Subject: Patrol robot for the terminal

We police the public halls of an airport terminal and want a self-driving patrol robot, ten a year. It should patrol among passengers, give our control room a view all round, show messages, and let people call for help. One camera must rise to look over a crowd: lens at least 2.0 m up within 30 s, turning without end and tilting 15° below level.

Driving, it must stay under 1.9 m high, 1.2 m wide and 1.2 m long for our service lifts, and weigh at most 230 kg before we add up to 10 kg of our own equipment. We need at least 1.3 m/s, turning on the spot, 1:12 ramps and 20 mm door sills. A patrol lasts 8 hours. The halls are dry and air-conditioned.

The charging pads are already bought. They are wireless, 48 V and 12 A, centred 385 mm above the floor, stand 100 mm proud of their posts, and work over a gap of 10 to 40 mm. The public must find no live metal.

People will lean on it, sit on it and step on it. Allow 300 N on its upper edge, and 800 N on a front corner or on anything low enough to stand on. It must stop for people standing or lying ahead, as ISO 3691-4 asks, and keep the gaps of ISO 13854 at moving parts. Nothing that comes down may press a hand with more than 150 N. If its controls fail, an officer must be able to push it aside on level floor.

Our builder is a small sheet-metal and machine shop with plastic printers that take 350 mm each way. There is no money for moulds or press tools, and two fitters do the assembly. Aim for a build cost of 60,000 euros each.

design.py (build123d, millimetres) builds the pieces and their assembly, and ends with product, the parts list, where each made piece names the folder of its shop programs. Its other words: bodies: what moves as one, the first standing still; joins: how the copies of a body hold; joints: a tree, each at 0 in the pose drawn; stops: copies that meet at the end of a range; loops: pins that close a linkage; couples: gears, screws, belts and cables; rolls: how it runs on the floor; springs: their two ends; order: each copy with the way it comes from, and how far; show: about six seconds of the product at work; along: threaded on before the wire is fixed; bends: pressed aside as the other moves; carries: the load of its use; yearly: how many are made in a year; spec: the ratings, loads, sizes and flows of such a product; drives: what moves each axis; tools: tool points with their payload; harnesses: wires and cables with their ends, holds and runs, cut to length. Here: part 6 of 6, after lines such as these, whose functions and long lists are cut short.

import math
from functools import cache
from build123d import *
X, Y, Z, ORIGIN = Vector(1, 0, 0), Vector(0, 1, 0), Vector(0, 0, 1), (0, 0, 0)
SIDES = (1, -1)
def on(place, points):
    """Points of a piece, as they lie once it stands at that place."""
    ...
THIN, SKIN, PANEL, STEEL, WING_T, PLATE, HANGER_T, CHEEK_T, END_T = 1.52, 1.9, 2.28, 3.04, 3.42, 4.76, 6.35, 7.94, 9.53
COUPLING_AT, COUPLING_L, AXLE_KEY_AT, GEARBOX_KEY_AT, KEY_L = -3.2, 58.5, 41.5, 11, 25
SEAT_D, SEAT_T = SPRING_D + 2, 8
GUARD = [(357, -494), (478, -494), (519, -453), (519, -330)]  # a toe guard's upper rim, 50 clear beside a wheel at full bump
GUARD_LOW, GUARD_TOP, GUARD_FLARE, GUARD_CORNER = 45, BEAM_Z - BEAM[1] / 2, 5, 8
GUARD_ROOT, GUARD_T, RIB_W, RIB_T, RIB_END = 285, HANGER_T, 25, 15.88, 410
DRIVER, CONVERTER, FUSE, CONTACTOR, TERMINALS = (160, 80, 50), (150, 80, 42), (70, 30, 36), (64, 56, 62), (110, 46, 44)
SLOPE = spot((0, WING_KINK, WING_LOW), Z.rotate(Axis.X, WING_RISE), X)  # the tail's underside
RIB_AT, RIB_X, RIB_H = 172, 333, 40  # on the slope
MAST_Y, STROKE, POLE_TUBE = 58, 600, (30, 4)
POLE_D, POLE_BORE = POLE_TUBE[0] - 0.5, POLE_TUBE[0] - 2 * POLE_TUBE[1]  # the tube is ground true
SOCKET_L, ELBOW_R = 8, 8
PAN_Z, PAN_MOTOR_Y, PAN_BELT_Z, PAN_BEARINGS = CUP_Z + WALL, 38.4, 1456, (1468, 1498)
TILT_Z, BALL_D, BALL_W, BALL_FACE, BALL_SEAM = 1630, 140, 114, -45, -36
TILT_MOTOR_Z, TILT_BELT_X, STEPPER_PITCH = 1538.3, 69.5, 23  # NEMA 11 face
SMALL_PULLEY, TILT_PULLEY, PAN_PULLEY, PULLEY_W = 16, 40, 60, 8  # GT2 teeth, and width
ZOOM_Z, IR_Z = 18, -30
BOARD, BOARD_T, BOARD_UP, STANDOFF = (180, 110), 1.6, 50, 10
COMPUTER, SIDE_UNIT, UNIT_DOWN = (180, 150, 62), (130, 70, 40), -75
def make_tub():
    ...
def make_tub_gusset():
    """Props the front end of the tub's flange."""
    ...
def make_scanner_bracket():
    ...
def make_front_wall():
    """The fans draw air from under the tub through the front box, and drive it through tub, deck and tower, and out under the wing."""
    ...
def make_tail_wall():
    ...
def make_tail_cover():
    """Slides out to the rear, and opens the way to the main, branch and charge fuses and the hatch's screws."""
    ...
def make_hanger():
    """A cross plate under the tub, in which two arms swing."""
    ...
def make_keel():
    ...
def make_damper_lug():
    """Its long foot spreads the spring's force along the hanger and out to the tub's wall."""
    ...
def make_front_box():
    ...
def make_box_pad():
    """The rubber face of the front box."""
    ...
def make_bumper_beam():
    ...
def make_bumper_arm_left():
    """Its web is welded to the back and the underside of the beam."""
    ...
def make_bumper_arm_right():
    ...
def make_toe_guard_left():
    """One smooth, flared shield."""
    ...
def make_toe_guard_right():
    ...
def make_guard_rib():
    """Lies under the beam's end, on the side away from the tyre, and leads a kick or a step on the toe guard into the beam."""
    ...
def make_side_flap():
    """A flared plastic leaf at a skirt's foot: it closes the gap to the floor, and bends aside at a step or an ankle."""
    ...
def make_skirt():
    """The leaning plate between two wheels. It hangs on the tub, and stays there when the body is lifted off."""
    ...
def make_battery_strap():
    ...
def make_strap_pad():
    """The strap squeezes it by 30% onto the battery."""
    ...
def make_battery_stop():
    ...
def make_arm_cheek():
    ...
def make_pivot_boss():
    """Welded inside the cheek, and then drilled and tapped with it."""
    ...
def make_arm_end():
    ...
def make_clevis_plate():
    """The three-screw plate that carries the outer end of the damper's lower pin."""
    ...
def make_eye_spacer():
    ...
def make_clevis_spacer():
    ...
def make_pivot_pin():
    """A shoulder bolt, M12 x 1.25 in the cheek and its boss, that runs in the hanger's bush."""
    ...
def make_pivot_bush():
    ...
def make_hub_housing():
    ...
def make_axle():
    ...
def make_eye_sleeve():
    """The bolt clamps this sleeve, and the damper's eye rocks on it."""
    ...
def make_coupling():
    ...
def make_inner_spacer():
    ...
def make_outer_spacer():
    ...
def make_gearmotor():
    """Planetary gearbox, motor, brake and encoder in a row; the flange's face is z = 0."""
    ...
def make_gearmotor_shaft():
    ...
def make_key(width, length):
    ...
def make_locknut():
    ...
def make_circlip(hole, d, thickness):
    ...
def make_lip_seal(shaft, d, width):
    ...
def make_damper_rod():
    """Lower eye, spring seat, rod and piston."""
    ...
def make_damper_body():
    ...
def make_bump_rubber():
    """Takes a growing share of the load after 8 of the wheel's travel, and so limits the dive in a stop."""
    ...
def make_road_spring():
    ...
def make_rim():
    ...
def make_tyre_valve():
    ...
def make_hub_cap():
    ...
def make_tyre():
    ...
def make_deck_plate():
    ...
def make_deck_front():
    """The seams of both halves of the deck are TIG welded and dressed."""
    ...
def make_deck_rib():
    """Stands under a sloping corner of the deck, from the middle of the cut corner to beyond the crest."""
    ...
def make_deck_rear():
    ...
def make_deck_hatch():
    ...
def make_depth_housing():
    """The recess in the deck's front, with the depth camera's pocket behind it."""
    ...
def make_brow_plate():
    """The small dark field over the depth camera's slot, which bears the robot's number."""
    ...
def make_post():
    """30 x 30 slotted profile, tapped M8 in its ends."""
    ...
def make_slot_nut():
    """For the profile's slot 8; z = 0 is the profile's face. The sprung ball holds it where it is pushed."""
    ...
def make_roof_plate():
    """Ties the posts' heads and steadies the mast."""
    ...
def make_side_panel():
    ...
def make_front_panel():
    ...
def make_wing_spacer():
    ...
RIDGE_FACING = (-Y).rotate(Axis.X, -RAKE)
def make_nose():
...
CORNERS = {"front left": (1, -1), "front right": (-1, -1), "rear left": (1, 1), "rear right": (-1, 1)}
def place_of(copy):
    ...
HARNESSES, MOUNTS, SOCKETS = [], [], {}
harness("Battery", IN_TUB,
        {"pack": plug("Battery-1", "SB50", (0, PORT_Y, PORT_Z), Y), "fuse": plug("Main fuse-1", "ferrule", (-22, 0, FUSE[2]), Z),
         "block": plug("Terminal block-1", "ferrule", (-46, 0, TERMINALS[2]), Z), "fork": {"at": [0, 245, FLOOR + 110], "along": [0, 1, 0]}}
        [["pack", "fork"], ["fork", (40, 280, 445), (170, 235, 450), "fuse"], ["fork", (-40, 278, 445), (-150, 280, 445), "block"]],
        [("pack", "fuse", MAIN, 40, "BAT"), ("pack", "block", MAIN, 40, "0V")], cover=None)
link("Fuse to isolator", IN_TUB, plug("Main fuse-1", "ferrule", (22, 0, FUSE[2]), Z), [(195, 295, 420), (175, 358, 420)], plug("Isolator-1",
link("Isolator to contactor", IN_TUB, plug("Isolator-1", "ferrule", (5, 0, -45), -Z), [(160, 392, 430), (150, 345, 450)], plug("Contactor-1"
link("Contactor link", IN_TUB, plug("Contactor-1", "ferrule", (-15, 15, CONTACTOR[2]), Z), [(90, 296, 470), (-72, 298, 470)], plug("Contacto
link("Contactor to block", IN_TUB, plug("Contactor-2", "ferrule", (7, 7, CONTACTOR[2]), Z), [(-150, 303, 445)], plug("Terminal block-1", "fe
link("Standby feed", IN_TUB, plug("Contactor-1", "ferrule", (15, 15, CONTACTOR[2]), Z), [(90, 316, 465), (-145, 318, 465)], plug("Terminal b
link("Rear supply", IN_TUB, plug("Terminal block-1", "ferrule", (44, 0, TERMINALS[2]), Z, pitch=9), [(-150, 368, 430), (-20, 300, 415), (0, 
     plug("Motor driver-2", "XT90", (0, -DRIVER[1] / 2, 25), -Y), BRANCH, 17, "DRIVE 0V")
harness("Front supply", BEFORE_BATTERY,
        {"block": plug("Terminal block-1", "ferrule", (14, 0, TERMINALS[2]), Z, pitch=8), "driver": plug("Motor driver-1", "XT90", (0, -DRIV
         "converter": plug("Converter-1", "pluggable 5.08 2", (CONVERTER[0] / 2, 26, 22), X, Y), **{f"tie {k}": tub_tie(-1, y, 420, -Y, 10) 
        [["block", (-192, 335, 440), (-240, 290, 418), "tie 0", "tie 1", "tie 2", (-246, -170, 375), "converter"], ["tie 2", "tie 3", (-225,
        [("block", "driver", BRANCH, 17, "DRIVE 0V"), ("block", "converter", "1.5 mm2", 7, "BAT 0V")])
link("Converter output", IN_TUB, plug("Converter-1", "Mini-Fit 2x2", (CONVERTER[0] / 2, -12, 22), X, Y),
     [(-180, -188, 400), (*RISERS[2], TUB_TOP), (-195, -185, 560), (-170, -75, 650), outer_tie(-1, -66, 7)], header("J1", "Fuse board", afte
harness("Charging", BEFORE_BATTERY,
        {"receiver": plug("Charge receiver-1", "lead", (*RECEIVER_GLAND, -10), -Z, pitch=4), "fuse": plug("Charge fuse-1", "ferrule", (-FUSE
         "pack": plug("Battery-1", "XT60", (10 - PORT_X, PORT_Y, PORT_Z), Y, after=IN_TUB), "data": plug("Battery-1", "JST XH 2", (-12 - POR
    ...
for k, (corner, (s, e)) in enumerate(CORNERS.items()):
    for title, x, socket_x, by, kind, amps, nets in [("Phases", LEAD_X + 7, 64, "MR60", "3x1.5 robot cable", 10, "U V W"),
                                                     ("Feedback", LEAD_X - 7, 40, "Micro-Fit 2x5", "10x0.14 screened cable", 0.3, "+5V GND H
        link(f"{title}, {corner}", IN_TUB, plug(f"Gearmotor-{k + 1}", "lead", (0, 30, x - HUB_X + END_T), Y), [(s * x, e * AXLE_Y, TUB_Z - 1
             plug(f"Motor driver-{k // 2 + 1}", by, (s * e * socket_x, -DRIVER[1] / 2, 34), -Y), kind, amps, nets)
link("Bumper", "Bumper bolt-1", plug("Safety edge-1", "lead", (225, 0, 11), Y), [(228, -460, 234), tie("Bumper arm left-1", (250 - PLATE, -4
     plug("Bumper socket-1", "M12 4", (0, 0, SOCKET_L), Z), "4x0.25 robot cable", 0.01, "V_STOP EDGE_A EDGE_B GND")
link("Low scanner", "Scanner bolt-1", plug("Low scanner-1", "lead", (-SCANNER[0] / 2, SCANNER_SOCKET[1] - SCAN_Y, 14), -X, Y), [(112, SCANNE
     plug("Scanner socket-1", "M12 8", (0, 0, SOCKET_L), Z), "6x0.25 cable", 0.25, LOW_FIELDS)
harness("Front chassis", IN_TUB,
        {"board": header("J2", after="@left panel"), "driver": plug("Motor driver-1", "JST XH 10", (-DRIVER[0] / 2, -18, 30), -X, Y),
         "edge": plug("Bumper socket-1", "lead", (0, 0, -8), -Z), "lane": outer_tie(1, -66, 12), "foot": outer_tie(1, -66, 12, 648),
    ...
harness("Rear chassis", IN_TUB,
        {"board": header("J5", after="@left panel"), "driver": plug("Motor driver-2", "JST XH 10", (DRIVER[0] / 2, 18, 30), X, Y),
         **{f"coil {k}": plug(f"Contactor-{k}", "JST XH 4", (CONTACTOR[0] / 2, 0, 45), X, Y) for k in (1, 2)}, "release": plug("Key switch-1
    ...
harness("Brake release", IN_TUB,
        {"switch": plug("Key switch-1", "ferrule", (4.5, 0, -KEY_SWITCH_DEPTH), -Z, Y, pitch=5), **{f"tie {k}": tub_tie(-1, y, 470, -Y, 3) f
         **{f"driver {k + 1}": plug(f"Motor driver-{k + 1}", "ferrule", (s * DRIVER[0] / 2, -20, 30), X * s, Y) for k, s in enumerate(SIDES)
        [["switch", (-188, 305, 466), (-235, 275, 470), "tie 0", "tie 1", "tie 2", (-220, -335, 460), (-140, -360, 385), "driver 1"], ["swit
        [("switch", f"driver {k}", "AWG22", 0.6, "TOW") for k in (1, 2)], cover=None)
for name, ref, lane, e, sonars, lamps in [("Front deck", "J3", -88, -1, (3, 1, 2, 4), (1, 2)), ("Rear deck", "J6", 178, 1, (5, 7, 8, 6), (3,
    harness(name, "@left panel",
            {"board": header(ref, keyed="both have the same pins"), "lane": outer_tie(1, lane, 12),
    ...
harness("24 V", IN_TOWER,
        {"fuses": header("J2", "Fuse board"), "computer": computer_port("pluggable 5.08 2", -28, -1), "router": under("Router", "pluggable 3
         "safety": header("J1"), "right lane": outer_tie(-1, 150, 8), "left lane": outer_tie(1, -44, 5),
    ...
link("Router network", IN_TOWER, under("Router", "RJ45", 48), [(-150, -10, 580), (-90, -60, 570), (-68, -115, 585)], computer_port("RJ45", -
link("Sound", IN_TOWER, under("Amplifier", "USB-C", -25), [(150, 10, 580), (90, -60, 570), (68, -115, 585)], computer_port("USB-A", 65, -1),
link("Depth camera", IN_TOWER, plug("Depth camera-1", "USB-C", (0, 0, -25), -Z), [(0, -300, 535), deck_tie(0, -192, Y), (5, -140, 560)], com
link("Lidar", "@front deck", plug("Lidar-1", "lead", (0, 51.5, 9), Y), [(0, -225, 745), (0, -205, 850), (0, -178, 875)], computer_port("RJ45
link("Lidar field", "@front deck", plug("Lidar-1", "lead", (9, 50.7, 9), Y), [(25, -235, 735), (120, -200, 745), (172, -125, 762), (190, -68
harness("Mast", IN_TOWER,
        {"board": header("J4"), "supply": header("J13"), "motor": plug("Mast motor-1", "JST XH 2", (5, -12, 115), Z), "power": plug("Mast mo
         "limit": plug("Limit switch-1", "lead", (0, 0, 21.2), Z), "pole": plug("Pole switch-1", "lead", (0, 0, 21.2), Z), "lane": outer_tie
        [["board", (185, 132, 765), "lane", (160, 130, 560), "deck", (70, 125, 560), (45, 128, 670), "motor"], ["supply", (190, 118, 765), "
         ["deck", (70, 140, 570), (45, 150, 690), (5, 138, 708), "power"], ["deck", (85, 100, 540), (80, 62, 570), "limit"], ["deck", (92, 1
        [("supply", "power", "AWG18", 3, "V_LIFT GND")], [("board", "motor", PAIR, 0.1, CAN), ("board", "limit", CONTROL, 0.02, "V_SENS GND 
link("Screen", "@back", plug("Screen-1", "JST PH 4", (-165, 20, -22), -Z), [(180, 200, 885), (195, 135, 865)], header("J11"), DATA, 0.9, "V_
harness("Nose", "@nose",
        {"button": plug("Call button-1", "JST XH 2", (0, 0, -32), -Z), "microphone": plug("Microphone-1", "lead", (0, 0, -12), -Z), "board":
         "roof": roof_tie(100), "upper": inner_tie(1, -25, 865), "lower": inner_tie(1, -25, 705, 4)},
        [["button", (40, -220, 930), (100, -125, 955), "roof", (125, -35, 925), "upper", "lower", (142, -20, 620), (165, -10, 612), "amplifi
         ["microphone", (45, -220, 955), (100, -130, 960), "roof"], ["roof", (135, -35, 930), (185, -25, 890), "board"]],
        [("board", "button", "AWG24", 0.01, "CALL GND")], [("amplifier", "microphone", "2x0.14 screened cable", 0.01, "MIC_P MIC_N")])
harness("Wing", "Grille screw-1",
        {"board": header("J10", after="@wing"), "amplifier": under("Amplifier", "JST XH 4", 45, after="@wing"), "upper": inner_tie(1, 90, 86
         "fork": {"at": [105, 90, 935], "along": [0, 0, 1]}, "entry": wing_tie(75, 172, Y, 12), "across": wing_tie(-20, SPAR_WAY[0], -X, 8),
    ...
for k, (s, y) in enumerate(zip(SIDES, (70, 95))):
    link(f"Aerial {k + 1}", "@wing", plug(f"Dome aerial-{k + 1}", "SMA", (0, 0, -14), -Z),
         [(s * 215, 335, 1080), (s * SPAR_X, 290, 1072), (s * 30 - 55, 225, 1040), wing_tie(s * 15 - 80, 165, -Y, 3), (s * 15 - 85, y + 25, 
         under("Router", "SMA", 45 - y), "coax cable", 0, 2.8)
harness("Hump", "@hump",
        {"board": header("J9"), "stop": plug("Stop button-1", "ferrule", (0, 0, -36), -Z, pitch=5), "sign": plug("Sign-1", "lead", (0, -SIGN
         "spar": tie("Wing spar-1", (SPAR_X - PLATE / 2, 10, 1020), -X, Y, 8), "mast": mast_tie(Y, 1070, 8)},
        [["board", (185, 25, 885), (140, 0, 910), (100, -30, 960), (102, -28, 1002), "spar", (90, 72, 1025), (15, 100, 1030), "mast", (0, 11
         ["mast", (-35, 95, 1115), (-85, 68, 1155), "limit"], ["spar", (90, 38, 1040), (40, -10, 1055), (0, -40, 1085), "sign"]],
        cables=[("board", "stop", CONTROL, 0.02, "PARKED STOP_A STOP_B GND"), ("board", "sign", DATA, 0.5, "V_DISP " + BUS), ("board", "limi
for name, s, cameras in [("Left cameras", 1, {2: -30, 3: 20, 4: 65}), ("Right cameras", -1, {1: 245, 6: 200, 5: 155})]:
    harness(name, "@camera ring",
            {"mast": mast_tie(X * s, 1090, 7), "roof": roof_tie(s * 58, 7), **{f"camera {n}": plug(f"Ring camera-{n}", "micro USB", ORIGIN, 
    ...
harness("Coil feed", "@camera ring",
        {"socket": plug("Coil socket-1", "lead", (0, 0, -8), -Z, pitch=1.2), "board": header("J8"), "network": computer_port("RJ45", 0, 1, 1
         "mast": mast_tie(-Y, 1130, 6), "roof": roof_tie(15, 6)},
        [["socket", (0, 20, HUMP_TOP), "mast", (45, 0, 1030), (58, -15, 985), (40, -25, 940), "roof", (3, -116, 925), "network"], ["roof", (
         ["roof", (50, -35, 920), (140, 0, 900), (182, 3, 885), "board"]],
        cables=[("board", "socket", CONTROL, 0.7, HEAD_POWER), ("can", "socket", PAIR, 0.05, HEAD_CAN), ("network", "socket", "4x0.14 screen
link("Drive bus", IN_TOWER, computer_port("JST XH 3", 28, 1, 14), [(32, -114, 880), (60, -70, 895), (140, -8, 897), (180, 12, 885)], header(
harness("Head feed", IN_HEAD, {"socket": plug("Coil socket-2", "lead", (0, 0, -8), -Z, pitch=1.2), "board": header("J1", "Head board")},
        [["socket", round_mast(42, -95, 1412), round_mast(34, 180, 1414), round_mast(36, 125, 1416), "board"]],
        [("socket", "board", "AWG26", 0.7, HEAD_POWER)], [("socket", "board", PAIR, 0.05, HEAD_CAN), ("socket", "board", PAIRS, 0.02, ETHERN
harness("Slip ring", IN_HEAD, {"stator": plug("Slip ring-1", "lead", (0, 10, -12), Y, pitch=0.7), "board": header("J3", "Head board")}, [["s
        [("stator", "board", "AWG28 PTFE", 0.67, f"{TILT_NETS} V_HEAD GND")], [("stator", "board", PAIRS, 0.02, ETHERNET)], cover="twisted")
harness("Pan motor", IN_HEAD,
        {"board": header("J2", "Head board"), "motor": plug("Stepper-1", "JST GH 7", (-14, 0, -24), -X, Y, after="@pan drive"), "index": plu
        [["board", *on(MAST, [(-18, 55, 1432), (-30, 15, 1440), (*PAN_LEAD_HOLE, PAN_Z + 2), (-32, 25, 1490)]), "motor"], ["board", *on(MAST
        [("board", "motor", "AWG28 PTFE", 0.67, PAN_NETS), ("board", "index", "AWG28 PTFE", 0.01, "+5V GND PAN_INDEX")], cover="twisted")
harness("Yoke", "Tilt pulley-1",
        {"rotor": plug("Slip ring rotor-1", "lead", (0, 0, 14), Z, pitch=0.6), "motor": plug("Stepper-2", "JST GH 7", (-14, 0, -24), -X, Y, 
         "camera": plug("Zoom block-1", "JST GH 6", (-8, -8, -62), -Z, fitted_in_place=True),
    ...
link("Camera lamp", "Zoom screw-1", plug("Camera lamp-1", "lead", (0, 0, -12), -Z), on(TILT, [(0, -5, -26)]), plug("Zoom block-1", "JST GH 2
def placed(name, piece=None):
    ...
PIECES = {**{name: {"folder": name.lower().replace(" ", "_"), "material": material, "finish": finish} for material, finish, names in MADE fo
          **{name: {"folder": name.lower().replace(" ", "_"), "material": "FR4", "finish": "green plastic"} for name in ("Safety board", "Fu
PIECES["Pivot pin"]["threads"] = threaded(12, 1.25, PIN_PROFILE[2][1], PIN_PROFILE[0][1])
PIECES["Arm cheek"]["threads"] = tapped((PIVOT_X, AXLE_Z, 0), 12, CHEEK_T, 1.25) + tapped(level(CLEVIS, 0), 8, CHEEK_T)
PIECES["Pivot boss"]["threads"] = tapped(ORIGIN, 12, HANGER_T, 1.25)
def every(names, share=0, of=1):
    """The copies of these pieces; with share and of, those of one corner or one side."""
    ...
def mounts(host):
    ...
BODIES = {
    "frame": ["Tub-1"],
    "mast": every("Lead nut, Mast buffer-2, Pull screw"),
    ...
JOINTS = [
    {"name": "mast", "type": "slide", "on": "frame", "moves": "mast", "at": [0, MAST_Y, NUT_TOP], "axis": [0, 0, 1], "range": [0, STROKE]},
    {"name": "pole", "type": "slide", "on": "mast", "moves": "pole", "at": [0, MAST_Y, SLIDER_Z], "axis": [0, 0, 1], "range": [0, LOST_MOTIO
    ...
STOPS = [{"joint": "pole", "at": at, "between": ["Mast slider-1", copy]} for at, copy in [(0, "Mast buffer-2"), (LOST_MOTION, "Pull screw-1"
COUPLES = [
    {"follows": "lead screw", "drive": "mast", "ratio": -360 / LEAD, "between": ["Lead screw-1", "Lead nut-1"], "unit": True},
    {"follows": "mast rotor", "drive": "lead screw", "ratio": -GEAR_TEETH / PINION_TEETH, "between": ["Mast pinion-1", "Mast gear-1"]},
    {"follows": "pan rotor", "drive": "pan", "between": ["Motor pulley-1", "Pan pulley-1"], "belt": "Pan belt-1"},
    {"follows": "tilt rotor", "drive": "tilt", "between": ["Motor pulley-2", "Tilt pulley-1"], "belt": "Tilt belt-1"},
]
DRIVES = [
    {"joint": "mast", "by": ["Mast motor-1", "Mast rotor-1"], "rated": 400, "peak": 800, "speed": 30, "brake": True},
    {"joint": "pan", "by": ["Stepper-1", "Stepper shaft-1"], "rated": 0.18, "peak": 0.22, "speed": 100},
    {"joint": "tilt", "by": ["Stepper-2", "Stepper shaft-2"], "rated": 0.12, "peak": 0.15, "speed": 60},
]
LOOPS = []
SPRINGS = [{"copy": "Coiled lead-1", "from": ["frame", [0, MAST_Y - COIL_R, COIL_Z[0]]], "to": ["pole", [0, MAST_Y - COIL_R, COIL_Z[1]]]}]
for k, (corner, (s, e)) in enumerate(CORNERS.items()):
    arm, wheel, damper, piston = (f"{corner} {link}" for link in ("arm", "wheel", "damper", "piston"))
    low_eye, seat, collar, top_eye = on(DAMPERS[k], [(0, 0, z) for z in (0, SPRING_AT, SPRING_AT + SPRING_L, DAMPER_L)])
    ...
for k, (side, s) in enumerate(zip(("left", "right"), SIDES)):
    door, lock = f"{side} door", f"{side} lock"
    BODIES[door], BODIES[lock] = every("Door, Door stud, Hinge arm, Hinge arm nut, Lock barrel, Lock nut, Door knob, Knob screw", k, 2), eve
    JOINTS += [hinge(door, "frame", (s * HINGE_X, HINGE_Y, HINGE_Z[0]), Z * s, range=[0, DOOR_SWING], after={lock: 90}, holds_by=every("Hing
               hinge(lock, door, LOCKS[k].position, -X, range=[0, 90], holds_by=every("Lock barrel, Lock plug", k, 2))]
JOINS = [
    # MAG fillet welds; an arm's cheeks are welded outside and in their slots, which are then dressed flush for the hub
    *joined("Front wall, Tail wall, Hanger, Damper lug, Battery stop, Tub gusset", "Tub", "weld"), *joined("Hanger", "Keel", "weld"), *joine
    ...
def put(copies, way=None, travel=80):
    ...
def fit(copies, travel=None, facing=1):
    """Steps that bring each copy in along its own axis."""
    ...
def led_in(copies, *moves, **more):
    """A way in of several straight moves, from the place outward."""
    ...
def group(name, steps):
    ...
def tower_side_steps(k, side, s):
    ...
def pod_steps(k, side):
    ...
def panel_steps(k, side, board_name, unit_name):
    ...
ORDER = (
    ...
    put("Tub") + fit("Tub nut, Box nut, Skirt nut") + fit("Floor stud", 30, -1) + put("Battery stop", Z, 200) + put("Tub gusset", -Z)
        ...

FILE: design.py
    + group("frame", put("@deck plate") + put("@hatch", Z) + fit("Hatch screw"))
    + put("@frame", Z, 100) + fit("Plate bolt") + put("@tail cover", Y) + fit("Ear screw")
    + panel_steps(0, "left", "Safety board", "Amplifier") + panel_steps(1, "right", "Fuse board", "Router")
    + group("front panel", put("Front panel") + fit(every("Panel nut", 2, 3))) + put(sorted(every("Slot nut"), key=lambda copy: place_of(copy).position.Z), Z, 400)
    + put("@left panel", X) + put("@right panel", -X) + put("@front panel", -Y) + fit("Panel screw, Computer") + fit(every("Unit screw", 2, 3)) + put("Roof plate", Z, 460) + fit(every("Wing spacer, Roof edging") + mounts("Roof plate-1"))
    # deck
    + group("depth camera", put("Depth housing") + put("Depth camera", Z) + fit("Depth screw")) + group("lidar", put("Lidar stand") + put("Lidar", Z) + fit("Lidar screw"))
    + group("front deck", put("Deck front") + put("Deck rib", -Z, 130) + fit(every("Front deck nut") + every("Tower keeper")[:2])
            + fit(every("Sonar, Sonar nut, Corner lamp", 0, 2), 30) + fit(every("Lamp screw", 0, 2)) + put("@depth camera", Y) + put("@lidar", Z) + fit("Stand screw, Brow plate"))
    + group("rear deck", put("Deck rear") + fit(every("Rear deck nut") + every("Tower keeper")[2:]) + fit(every("Sonar, Sonar nut, Corner lamp", 1, 2), 30) + fit(every("Lamp screw", 1, 2)))
    + put("@front deck", -Y, 460) + put("@rear deck", Y, 540) + fit("Deck screw")
    + [step for k, s in enumerate(SIDES) for step in led_in([f"Skirt-{k + 1}"], -Z * 8, X * s * 220)] + fit("Skirt bolt, Side flap") + fit("Flap screw, Flap nut")
    # wing, hump and camera ring
    + pod_steps(0, "left") + pod_steps(1, "right")
    + group("wing", put("Wing floor") + put("Wing spar", Z) + put("Wing rib", SLOPE_UP) + fit(mounts("Wing floor-1") + mounts("Wing spar-1")) + fit("Wing edging, Spar grommet, Lifting eye, Eye nut, Rear camera, Rear camera screw, Speaker, Grille screw")
            + put("@left pod", Z, 150) + put("@right pod", Z, 150) + put("Tail bridge", Z, 150) + put("@left tail", Z, 150) + put("@right tail", Z, 150) + fit("Shell screw, Tail window"))
    + put("@wing", Z, 440) + fit(every("Wing bolt, Limit switch-2") + mounts("Mast tube-1"))
    + group("hump", put("Hump") + fit("Stop button, Stop button nut", 40) + put("Sign case left", -Y) + put("Sign case right", -Y) + fit("Case screw") + put("Sign", -Y) + fit("Sign screw, Sensor window-2")
            + put("Neck", Z) + fit("Neck foot screw"))
    + put("@hump", Z, 440) + fit("Neck screw", 70)
    + group("camera ring", put("Ring base") + fit("Ring camera, Ring camera screw") + fit("Coil socket-1", facing=-1) + fit("Coil socket nut-1")) + put("@camera ring", Z, 160) + fit("Ring screw, Guide screw")
    + put("Coiled lead, Lead elbow", Z, 140) + put("Ring cover", Z, 110) + fit("Ring cover screw", 45) + fit("Lens window")
    # tower
    + group("nose", put("Nose") + fit("Visor nut", 5) + put("Visor", RIDGE_FACING) + fit("Visor screw") + fit("Call button, Call button nut", 40) + fit("Microphone", facing=-1))
    + put("@nose", -Y, 450) + fit("Nose screw")
    + group("back", put("Tower back") + fit(every("Tower nut", 2, 3)) + fit("Screen standoff", facing=-1) + put("Screen", -Y) + fit("Screen screw, Sensor window-1"))
    + put("@back", Y, 300) + fit(every("Tower screw") + every("Roof screw", 2, 3))
    + tower_side_steps(0, "left", 1) + tower_side_steps(1, "right", -1) + put("Crown", Z)
    # head
    + group("head plate", put("Head plate") + fit("Flange nut") + fit("Head standoff, Coil socket-2", facing=-1) + fit("Coil socket nut-2") + put("Head flange", -Z) + fit("Flange screw, Pillar, Pillar screw, Slip ring bracket, Bracket screw"))
    + put("@head plate", Z) + fit("Cross bolt") + fit("Cross nut", 10) + fit("Pole screw, Head board, Head board screw") + put("Slip ring, Slip ring rotor", Z) + fit("Slip ring screw")
    + put("Collar", Z, 100) + put("Cup", Z)
    + group("pan belt", put("Pan belt") + led_in(["Motor pulley-1"], -Y * PAN_MOTOR_Y, -Z * 20))
    + group("tilt belt", put("Tilt belt") + led_in(["Motor pulley-2"], Z * (TILT_Z - TILT_MOTOR_Z), X * 20))
    + group("pan spindle", put("Pan spindle") + put("Pan bearing inner-2, Pan bearing outer-2", -Z))  # each bearing is pressed on by its inner ring
    + group("pan drive", put("Pan base") + put("@pan spindle", Z) + put("Pan bearing inner-1, Pan bearing outer-1", -Z) + put("Pan circlip", -Z)
            + put("Stepper-1, Stepper shaft-1", Z) + fit("Pan motor screw") + fit("Index sensor") + put("Pan pulley", -Z) + fit("Pulley screw") + put("@pan belt", -Z))
    + put("@pan drive", Z, 120) + fit("Pan base screw")
    + group("yoke", put("Yoke") + put("Index magnet", -Z) + fit(mounts("Yoke-1")) + led_in(every("Stepper-2, Stepper shaft-2"), -X * 22, Z * 150) + fit("Tilt motor screw")
            + put("Tilt bearing inner-1, Tilt bearing outer-1", X) + put("Tilt bearing inner-2, Tilt bearing outer-2", -X) + put("@tilt belt", X))
    + group("ball face", put("Ball face") + put("Zoom block, Camera lamp", Y) + fit("Zoom screw, Camera window"))
    + put("@yoke", Z) + fit("Yoke screw") + put("Ball", Z, 120) + led_in(every("Trunnion nut"), -X * 15, -Y * 80) + fit("Drive trunnion, Cable trunnion, Tilt stop screw", 40)
    + led_in(["Tilt circlip-1"], -X * 12, -Y * 80) + led_in(["Tilt circlip-2"], X * 12, -Y * 80) + fit("Trunnion screw", 40) + fit("Tilt pulley, Tilt circlip-3")
    + put("@ball face", -Y) + fit("Face screw", 30) + put("Yoke cover-1", -Y, 100) + put("Yoke cover-2", Y, 100) + fit("Cover screw", 30)
)

if __name__ == "__main__":
    assembly = Compound(children=[
        make_tub(),  # Tub-1
        make_front_wall(),  # Front wall-1
        make_tail_wall(),  # Tail wall-1
        make_tail_cover(),  # Tail cover-1
        *placed("Hanger", make_hanger()),  # Hanger
        make_keel(),  # Keel-1
        *placed("Damper lug", make_damper_lug()),  # Damper lug
        make_front_box(),  # Front box-1
        *placed("Bumper beam", make_bumper_beam()),  # Bumper beam
        make_bumper_arm_left(),  # Bumper arm left-1
        make_bumper_arm_right(),  # Bumper arm right-1
        make_toe_guard_left(),  # Toe guard left-1
        make_toe_guard_right(),  # Toe guard right-1
        *placed("Guard rib", make_guard_rib()),  # Guard rib
        *placed("Tub gusset", make_tub_gusset()),  # Tub gusset
        make_scanner_bracket(),  # Scanner bracket-1
        *placed("Battery stop", make_battery_stop()),  # Battery stop
        *placed("Arm cheek", make_arm_cheek()),  # Arm cheek
        *placed("Arm end", make_arm_end()),  # Arm end
        *placed("Pivot boss", make_pivot_boss()),  # Pivot boss
        *placed("Side flap", make_side_flap()),  # Side flap
        *placed("Strap pad", make_strap_pad()),  # Strap pad
        *placed("Clevis plate", make_clevis_plate()),  # Clevis plate
        *placed("Eye spacer", make_eye_spacer()),  # Eye spacer
        *placed("Clevis spacer", make_clevis_spacer()),  # Clevis spacer
        *placed("Wing spacer", make_wing_spacer()),  # Wing spacer
        *placed("Battery strap", make_battery_strap()),  # Battery strap
        *placed("Pivot pin", make_pivot_pin()),  # Pivot pin
        *placed("Coupling", make_coupling()),  # Coupling
        *placed("Inner spacer", make_inner_spacer()),  # Inner spacer
        *placed("Outer spacer", make_outer_spacer()),  # Outer spacer
        *placed("Mast gear", make_mast_gear()),  # Mast gear
        *placed("Mast pinion", make_mast_pinion()),  # Mast pinion
        *placed("Gear spacer", make_gear_spacer()),  # Gear spacer
        *placed("Axle", make_axle()),  # Axle
        *placed("Road spring", make_road_spring()),  # Road spring
        *placed("Pivot bush", make_pivot_bush()),  # Pivot bush
        *placed("Screw steady", make_screw_steady()),  # Screw steady
        make_deck_front(),  # Deck front-1
        make_deck_rear(),  # Deck rear-1
        make_deck_hatch(),  # Deck hatch-1
        make_nose(),  # Nose-1
        make_visor(),  # Visor-1
        make_tower_left(),  # Tower left-1
        make_tower_right(),  # Tower right-1
        make_tower_back(),  # Tower back-1
        *placed("Door", make_door()),  # Door
        *placed("Door stop", make_door_stop()),  # Door stop
        *placed("Deck rib", make_deck_rib()),  # Deck rib
        *placed("Wing spar", make_wing_spar()),  # Wing spar
        *placed("Wing rib", make_wing_rib()),  # Wing rib
        make_wing_floor(),  # Wing floor-1
        make_deck_plate(),  # Deck plate-1
        *placed("Skirt", make_skirt()),  # Skirt
        make_roof_plate(),  # Roof plate-1
        *placed("Side panel", make_side_panel()),  # Side panel
        *placed("Front panel", make_front_panel()),  # Front panel
        *placed("Head plate", make_head_plate()),  # Head plate
        *placed("Slip ring bracket", make_slip_ring_bracket()),  # Slip ring bracket
        *placed("Post", make_post()),  # Post
        *placed("Mast tube", make_mast_tube()),  # Mast tube
        *placed("Mast foot", make_mast_foot()),  # Mast foot
        *placed("Mast block", make_mast_block()),  # Mast block
        *placed("Head flange", make_head_flange()),  # Head flange
        *placed("Pillar", make_pillar()),  # Pillar
        *placed("Pan base", make_pan_base()),  # Pan base
        *placed("Pan spindle", make_pan_spindle()),  # Pan spindle
        *placed("Pole", make_pole()),  # Pole
        *placed("Hub housing", make_hub_housing()),  # Hub housing
        *placed("Drive trunnion", make_drive_trunnion()),  # Drive trunnion
        *placed("Cable trunnion", make_cable_trunnion()),  # Cable trunnion
        *placed("Eye sleeve", make_eye_sleeve()),  # Eye sleeve
        *placed("Mast slider", make_mast_slider()),  # Mast slider
        *placed("Mast guide", make_mast_guide()),  # Mast guide
        make_box_pad(),  # Box pad-1
        *placed("Mast buffer", make_mast_buffer()),  # Mast buffer
        make_depth_housing(),  # Depth housing-1
        make_lidar_stand(),  # Lidar stand-1
        make_crown(),  # Crown-1
        make_pod_left(),  # Pod left-1
        make_pod_right(),  # Pod right-1
        make_tail_left(),  # Tail left-1
        make_tail_right(),  # Tail right-1
        make_tail_bridge(),  # Tail bridge-1
        make_hump(),  # Hump-1
        make_sign_case_left(),  # Sign case left-1
        make_sign_case_right(),  # Sign case right-1
        *placed("Neck", make_neck()),  # Neck
        *placed("Ring base", make_ring_base()),  # Ring base
        *placed("Ring cover", make_ring_cover()),  # Ring cover
        *placed("Collar", make_collar()),  # Collar
        *placed("Cup", make_cup()),  # Cup
        *placed("Yoke", make_yoke()),  # Yoke
        *placed("Yoke cover", make_yoke_cover()),  # Yoke cover
        *placed("Ball", make_ball()),  # Ball
        *placed("Ball face", make_ball_face()),  # Ball face
        *placed("Camera window", make_camera_window()),  # Camera window
        *placed("Lens window", make_lens_window()),  # Lens window
        *placed("Sensor window", make_sensor_window()),  # Sensor window
        *placed("Tail window", make_tail_window()),  # Tail window
        *placed("Brow plate", make_brow_plate()),  # Brow plate
        *placed("Safety board", make_safety_board()),  # Safety board
        *placed("Fuse board", make_fuse_board()),  # Fuse board
        *placed("Head board", make_head_board()),  # Head board
        *placed("Gearmotor", make_gearmotor()),  # Gearmotor
        *placed("Gearmotor shaft", make_gearmotor_shaft()),  # Gearmotor shaft
        *placed("Hub bearing inner", make_ring(30, 40.3, 16)),  # Hub bearing inner
        *placed("Hub bearing outer", make_ring(40.4, 62, 16)),  # Hub bearing outer
        *placed("Hub circlip", make_circlip(55, 65, 2)),  # Hub circlip
        *placed("Hub seal", make_lip_seal(40, 62, 7)),  # Hub seal
        *placed("Locknut", make_locknut()),  # Locknut
        *placed("Drive key", make_key(6, KEY_L)),  # Drive key
        *placed("Rim", make_rim()),  # Rim
        *placed("Hub cap", make_hub_cap()),  # Hub cap
        *placed("Tyre", make_tyre()),  # Tyre
        *placed("Damper body", make_damper_body()),  # Damper body
        *placed("Damper rod", make_damper_rod()),  # Damper rod
        *placed("Bump rubber", make_bump_rubber()),  # Bump rubber
        *placed("Spring collar", make_ring(28, SEAT_D, SEAT_T)),  # Spring collar
        *placed("Floor grommet", make_grommet(40, STEEL)),  # Floor grommet
        *placed("Bumper socket", make_panel_socket(1)),  # Bumper socket
        *placed("Bumper socket nut", make_nut(16, 19, 4)),  # Bumper socket nut
        *placed("Scanner socket", make_panel_socket(1)),  # Scanner socket
        *placed("Scanner socket nut", make_nut(16, 19, 4)),  # Scanner socket nut
        *placed("Plate foot", make_plate_foot()),  # Plate foot
        *placed("Lifting eye", make_lifting_eye()),  # Lifting eye
        *placed("Riser grommet", make_grommet(40, PLATE)),  # Riser grommet
        *placed("Spar grommet", make_grommet(22, PLATE)),  # Spar grommet
        *placed("Roof edging", make_edging(PLATE)),  # Roof edging
        *placed("Wing edging", make_edging(WING_T)),  # Wing edging
        *placed("Beam plug", make_beam_plug()),  # Beam plug
        *placed("Tyre valve", make_tyre_valve()),  # Tyre valve
        *placed("Neck nut", make_rivet_nut()),  # Neck nut
        *placed("Tower keeper", make_keeper()),  # Tower keeper
        *placed("Pan circlip", make_circlip(19, 23.6, 1.2)),  # Pan circlip
        *placed("Tilt circlip", make_circlip(2 * CLIP_R, 15, 1)),  # Tilt circlip
        *placed("Tie mount", make_tie_mount()),  # Tie mount
        *placed("Safety edge", make_safety_edge()),  # Safety edge
        *placed("Battery", make_battery()),  # Battery
        *placed("Charge receiver", make_charge_receiver()),  # Charge receiver
        *placed("Charge fuse", make_unit(FUSE)),  # Charge fuse
        *placed("Motor driver", make_unit(DRIVER, 15)),  # Motor driver
        *placed("Converter", make_unit(CONVERTER, 14)),  # Converter
        *placed("Main fuse", make_unit(FUSE)),  # Main fuse
        *placed("Contactor", make_unit(CONTACTOR)),  # Contactor
        *placed("Terminal block", make_unit(TERMINALS)),  # Terminal block
        *placed("Isolator", make_isolator()),  # Isolator
        *placed("Isolator nut", make_nut(22, 26, 4)),  # Isolator nut

        *placed("Key switch", make_key_switch()),  # Key switch
        *placed("Key cylinder", make_key_cylinder()),  # Key cylinder
        *placed("Key switch nut", make_nut(22, 26, 4)),  # Key switch nut
        *placed("Slot nut", make_slot_nut()),  # Slot nut
        *placed("Computer", make_unit(COMPUTER, 17)),  # Computer
        *placed("Amplifier", make_unit(SIDE_UNIT, 12)),  # Amplifier
        *placed("Router", make_unit(SIDE_UNIT)),  # Router
        *placed("Sonar", make_sonar()),  # Sonar
        *placed("Sonar nut", make_nut(18, 24, 4)),  # Sonar nut
        *placed("Corner lamp", make_corner_lamp()),  # Corner lamp
        *placed("Depth camera", make_depth_camera()),  # Depth camera
        *placed("Lidar", make_lidar()),  # Lidar
        *placed("Low scanner", make_low_scanner()),  # Low scanner
        *placed("Rear camera", make_rear_camera()),  # Rear camera
        *placed("Call button", make_call_button()),  # Call button
        *placed("Call button nut", make_nut(22, 26, 4)),  # Call button nut
        *placed("Stop button", make_stop_button()),  # Stop button
        *placed("Stop button nut", make_nut(22, 26, 4)),  # Stop button nut
        *placed("Microphone", make_microphone()),  # Microphone
        *placed("Screen", make_screen()),  # Screen
        *placed("Sign", make_sign()),  # Sign
        *placed("Blinker", make_blinker(2)),  # Blinker
        *placed("Flood lamp", make_blinker(1)),  # Flood lamp
        *placed("Speaker", make_speaker()),  # Speaker
        *placed("Fan", make_fan()),  # Fan
        *placed("Fan filter", make_fan_filter()),  # Fan filter
        *placed("Dome aerial", make_dome_aerial()),  # Dome aerial
        *placed("Aerial nut", make_nut(16, 19, 4)),  # Aerial nut
        *placed("Ring camera", make_ring_camera()),  # Ring camera
        *placed("Hinge base", make_hinge_base()),  # Hinge base
        *placed("Hinge arm", make_hinge_arm()),  # Hinge arm
        *placed("Lock barrel", make_lock_barrel()),  # Lock barrel
        *placed("Lock plug", make_lock_plug()),  # Lock plug
        *placed("Lock cam", make_lock_cam()),  # Lock cam
        *placed("Lock nut", make_nut(16, 19, 4)),  # Lock nut
        *placed("Door knob", make_door_knob()),  # Door knob
        *placed("Mast motor", make_mast_motor()),  # Mast motor
        *placed("Mast rotor", make_mast_rotor()),  # Mast rotor
        *placed("Lead screw", make_lead_screw()),  # Lead screw
        *placed("Lead nut", make_lead_nut()),  # Lead nut
        *placed("Pull screw", make_pull_screw()),  # Pull screw
        *placed("Slider plunger", make_plunger()),  # Slider plunger
        *placed("Screw bearing inner", make_ring(12, 17.4, 8)),  # Screw bearing inner
        *placed("Screw bearing outer", make_ring(17.5, 28, 8)),  # Screw bearing outer
        *placed("Gear key", make_key(4, 8)),  # Gear key
        *placed("Wiper", make_lip_seal(POLE_D, 38, 5)),  # Wiper
        *placed("Limit switch", make_limit_switch()),  # Limit switch
        *placed("Pole switch", make_limit_switch()),  # Pole switch
        *placed("Pole magnet", make_stud(6, 3)),  # Pole magnet
        *placed("Index sensor", make_index_sensor()),  # Index sensor
        *placed("Index magnet", make_stud(6, 3)),  # Index magnet
        *placed("Coiled lead", make_coiled_lead()),  # Coiled lead
        *placed("Lead elbow", make_lead_elbow()),  # Lead elbow
        *placed("Coil socket", make_panel_socket(SOCKET_L)),  # Coil socket
        *placed("Coil socket nut", make_nut(16, 19, 3)),  # Coil socket nut
        *placed("Slip ring", make_slip_ring()),  # Slip ring
        *placed("Slip ring rotor", make_slip_ring_rotor()),  # Slip ring rotor
        *placed("Stepper", make_stepper()),  # Stepper
        *placed("Stepper shaft", make_stepper_shaft()),  # Stepper shaft
        *placed("Motor pulley", make_pulley(SMALL_PULLEY, 5, 2)),  # Motor pulley
        *placed("Pan pulley", make_pulley(PAN_PULLEY, 20)),  # Pan pulley
        *placed("Tilt pulley", make_pulley(TILT_PULLEY, 12, TRUNNION_FLAT)),  # Tilt pulley
        *placed("Pan belt", make_belt(PAN_PULLEY, PAN_MOTOR_Y)),  # Pan belt
        *placed("Tilt belt", make_belt(TILT_PULLEY, TILT_Z - TILT_MOTOR_Z)),  # Tilt belt
        *placed("Zoom block", make_zoom_block()),  # Zoom block
        *placed("Camera lamp", make_camera_lamp()),  # Camera lamp
        *placed("Visor nut", make_clinch_nut(3)),  # Visor nut
        *placed("Panel nut", make_clinch_nut(4)),  # Panel nut
        *placed("Flange nut", make_clinch_nut(4)),  # Flange nut
        *placed("Tub nut", make_clinch_nut(6)),  # Tub nut
        *placed("Skirt nut", make_clinch_nut(6)),  # Skirt nut
        *placed("Plate nut", make_clinch_nut(6)),  # Plate nut
        *placed("Box nut", make_clinch_nut(5)),  # Box nut
        *placed("Lip nut", make_clinch_nut(5)),  # Lip nut
        *placed("Tail nut", make_clinch_nut(5)),  # Tail nut
        *placed("Front deck nut", make_clinch_nut(5)),  # Front deck nut
        *placed("Rear deck nut", make_clinch_nut(5)),  # Rear deck nut
        *placed("Hatch nut", make_clinch_nut(5)),  # Hatch nut
        *placed("Tower nut", make_clinch_nut(5)),  # Tower nut
        *placed("Board standoff", make_ring(3, 4.2, STANDOFF)),  # Board standoff
        *placed("Screen standoff", make_ring(3, 4.2, STANDOFF)),  # Screen standoff
        *placed("Head standoff", make_ring(3, 4.2, STANDOFF)),  # Head standoff
        *placed("Floor stud", make_stud(4, 15)),  # Floor stud
        *placed("Receiver stud", make_stud(4, 15)),  # Receiver stud
        *placed("Tower stud", make_stud(4, 12)),  # Tower stud
        *placed("Door stud", make_stud(4, 12)),  # Door stud
        *placed("Post pin", make_stud(8, 12)),  # Post pin
        *placed("Slider pin", make_stud(4, 8)),  # Slider pin
        *placed("Floor nut", make_nut(4, 7, 5)),  # Floor nut
        *placed("Receiver nut", make_nut(4, 7, 5)),  # Receiver nut
        *placed("Flap nut", make_nut(4, 7, 5)),  # Flap nut
        *placed("Hinge base nut", make_nut(4, 7, 5)),  # Hinge base nut
        *placed("Hinge arm nut", make_nut(4, 7, 5)),  # Hinge arm nut
        *placed("Cross nut", make_nut(6, 10, 7)),  # Cross nut
        *placed("Trunnion nut", make_nut(4, 7, 3.2)),  # Trunnion nut
        *placed("Damper nut", make_nut(8, 13, 9.2)),  # Damper nut
        *placed("Eye nut", make_nut(8, 13, 6.8)),  # Eye nut
        *placed("Gear nut", make_nut(10, 16, 11.4)),  # Gear nut
        *placed("Pan bearing inner", make_ring(20, 23.8, 7)),  # Pan bearing inner
        *placed("Pan bearing outer", make_ring(23.9, 32, 7)),  # Pan bearing outer
        *placed("Tilt bearing inner", make_ring(12, 14.9, 5)),  # Tilt bearing inner
        *placed("Tilt bearing outer", make_ring(15, 21, 5)),  # Tilt bearing outer
        *placed("Hub bolt"),  # Hub bolt
        *placed("Wheel bolt"),  # Wheel bolt
        *placed("Clevis screw"),  # Clevis screw
        *placed("Damper bolt"),  # Damper bolt
        *placed("Bumper bolt"),  # Bumper bolt
        *placed("Edge screw"),  # Edge screw
        *placed("Flap screw"),  # Flap screw
        *placed("Hanger screw"),  # Hanger screw
        *placed("Clevis plug"),  # Clevis plug
        *placed("Scanner screw"),  # Scanner screw
        *placed("Scanner bolt"),  # Scanner bolt
        *placed("Box screw"),  # Box screw
        *placed("Lip screw"),  # Lip screw
        *placed("Skirt bolt"),  # Skirt bolt
        *placed("Ear screw"),  # Ear screw
        *placed("Fan screw"),  # Fan screw
        *placed("Strap bolt"),  # Strap bolt
        *placed("Plate bolt"),  # Plate bolt
        *placed("Post bolt"),  # Post bolt
        *placed("Foot bolt"),  # Foot bolt
        *placed("Panel screw"),  # Panel screw
        *placed("Board screw"),  # Board screw
        *placed("Unit screw"),  # Unit screw
        *placed("Lamp screw"),  # Lamp screw
        *placed("Depth screw"),  # Depth screw
        *placed("Deck screw"),  # Deck screw
        *placed("Hatch screw"),  # Hatch screw
        *placed("Stand screw"),  # Stand screw
        *placed("Lidar screw"),  # Lidar screw
        *placed("Visor screw"),  # Visor screw
        *placed("Nose screw"),  # Nose screw
        *placed("Tower screw"),  # Tower screw
        *placed("Roof screw"),  # Roof screw
        *placed("Screen screw"),  # Screen screw
        *placed("Knob screw"),  # Knob screw
        *placed("Cam screw"),  # Cam screw
        *placed("Wing bolt"),  # Wing bolt
        *placed("Shell screw"),  # Shell screw
        *placed("Blinker screw"),  # Blinker screw
        *placed("Grille screw"),  # Grille screw
        *placed("Rear camera screw"),  # Rear camera screw
        *placed("Case screw"),  # Case screw
        *placed("Sign screw"),  # Sign screw
        *placed("Neck foot screw"),  # Neck foot screw
        *placed("Neck screw"),  # Neck screw
        *placed("Ring screw"),  # Ring screw
        *placed("Ring cover screw"),  # Ring cover screw
        *placed("Ring camera screw"),  # Ring camera screw
        *placed("Block screw"),  # Block screw
        *placed("Tube screw"),  # Tube screw
        *placed("Guide screw"),  # Guide screw
        *placed("Mast motor screw"),  # Mast motor screw
        *placed("Steady screw"),  # Steady screw
        *placed("Flange screw"),  # Flange screw
        *placed("Cross bolt"),  # Cross bolt
        *placed("Pole screw"),  # Pole screw
        *placed("Pillar screw"),  # Pillar screw
        *placed("Bracket screw"),  # Bracket screw
        *placed("Slip ring screw"),  # Slip ring screw
        *placed("Head board screw"),  # Head board screw
        *placed("Pan base screw"),  # Pan base screw
        *placed("Pan motor screw"),  # Pan motor screw
        *placed("Tilt motor screw"),  # Tilt motor screw
        *placed("Yoke screw"),  # Yoke screw
        *placed("Tilt stop screw"),  # Tilt stop screw
        *placed("Face screw"),  # Face screw
        *placed("Pulley screw"),  # Pulley screw
        *placed("Cover screw"),  # Cover screw
        *placed("Zoom screw"),  # Zoom screw
        *placed("Trunnion screw"),  # Trunnion screw
    ])

product = {
    "name": "Police patrol robot",
    "yearly": 10,
    "pieces": PIECES,
    "bodies": BODIES,
    "joins": JOINS,
    "joints": JOINTS,
    "stops": STOPS,
    "loops": LOOPS,
    "couples": COUPLES,
    "springs": SPRINGS,
    "bends": [list(pair) for pair in zip(every("Bump rubber"), every("Damper body"))],
    "drives": DRIVES,
    "rolls": {"along": [0, -1, 0], "wheels": [[f"{corner} wheel", f"Tyre-{k + 1}"] for k, corner in enumerate(CORNERS)]},
    "tools": [{"on": "Zoom block-1", "at": [0, MAST_Y + BALL_FACE, TILT_Z + ZOOM_Z], "payload_kg": 0}],  # the mast carries only its own camera
    "carries": [{"on": ["Deck plate-1"], "newtons": 100}],  # added equipment
    "harnesses": HARNESSES,
    "order": ORDER,
    "show": [
        {"move": {"roll": 700}, "seconds": 1.6},
        {"move": {"mast": STROKE}, "seconds": 1.6},
        {"move": {"pan": -70, "tilt": -20}, "seconds": 0.8},
        {"move": {"pan": 200, "tilt": 55}, "seconds": 1.4},
        {"move": {"pan": 0, "tilt": 0, "mast": 0}, "seconds": 1.4},
    ],
    "spec": {"grams": 180000, "size": [None, None, 1700], "volts": 48, "watts": 260, "run_hours": 8,
             "loads": [{"on": copy, "newtons": newtons, "way": [0, 0, -1], "at": list(at)} for copy, newtons, at in [  # people lean, sit and step on it
                 ("Wing rib-1", 300, on(SLOPE, [(320, RIB_AT + PLATE / 2, WING_T + 16)])[0]), ("Deck front-1", 800, (260, -370, 618)), ("Toe guard left-1", 800, (GUARD[-1][0] - GUARD_T / 2, -390, GUARD_TOP))]]},
}
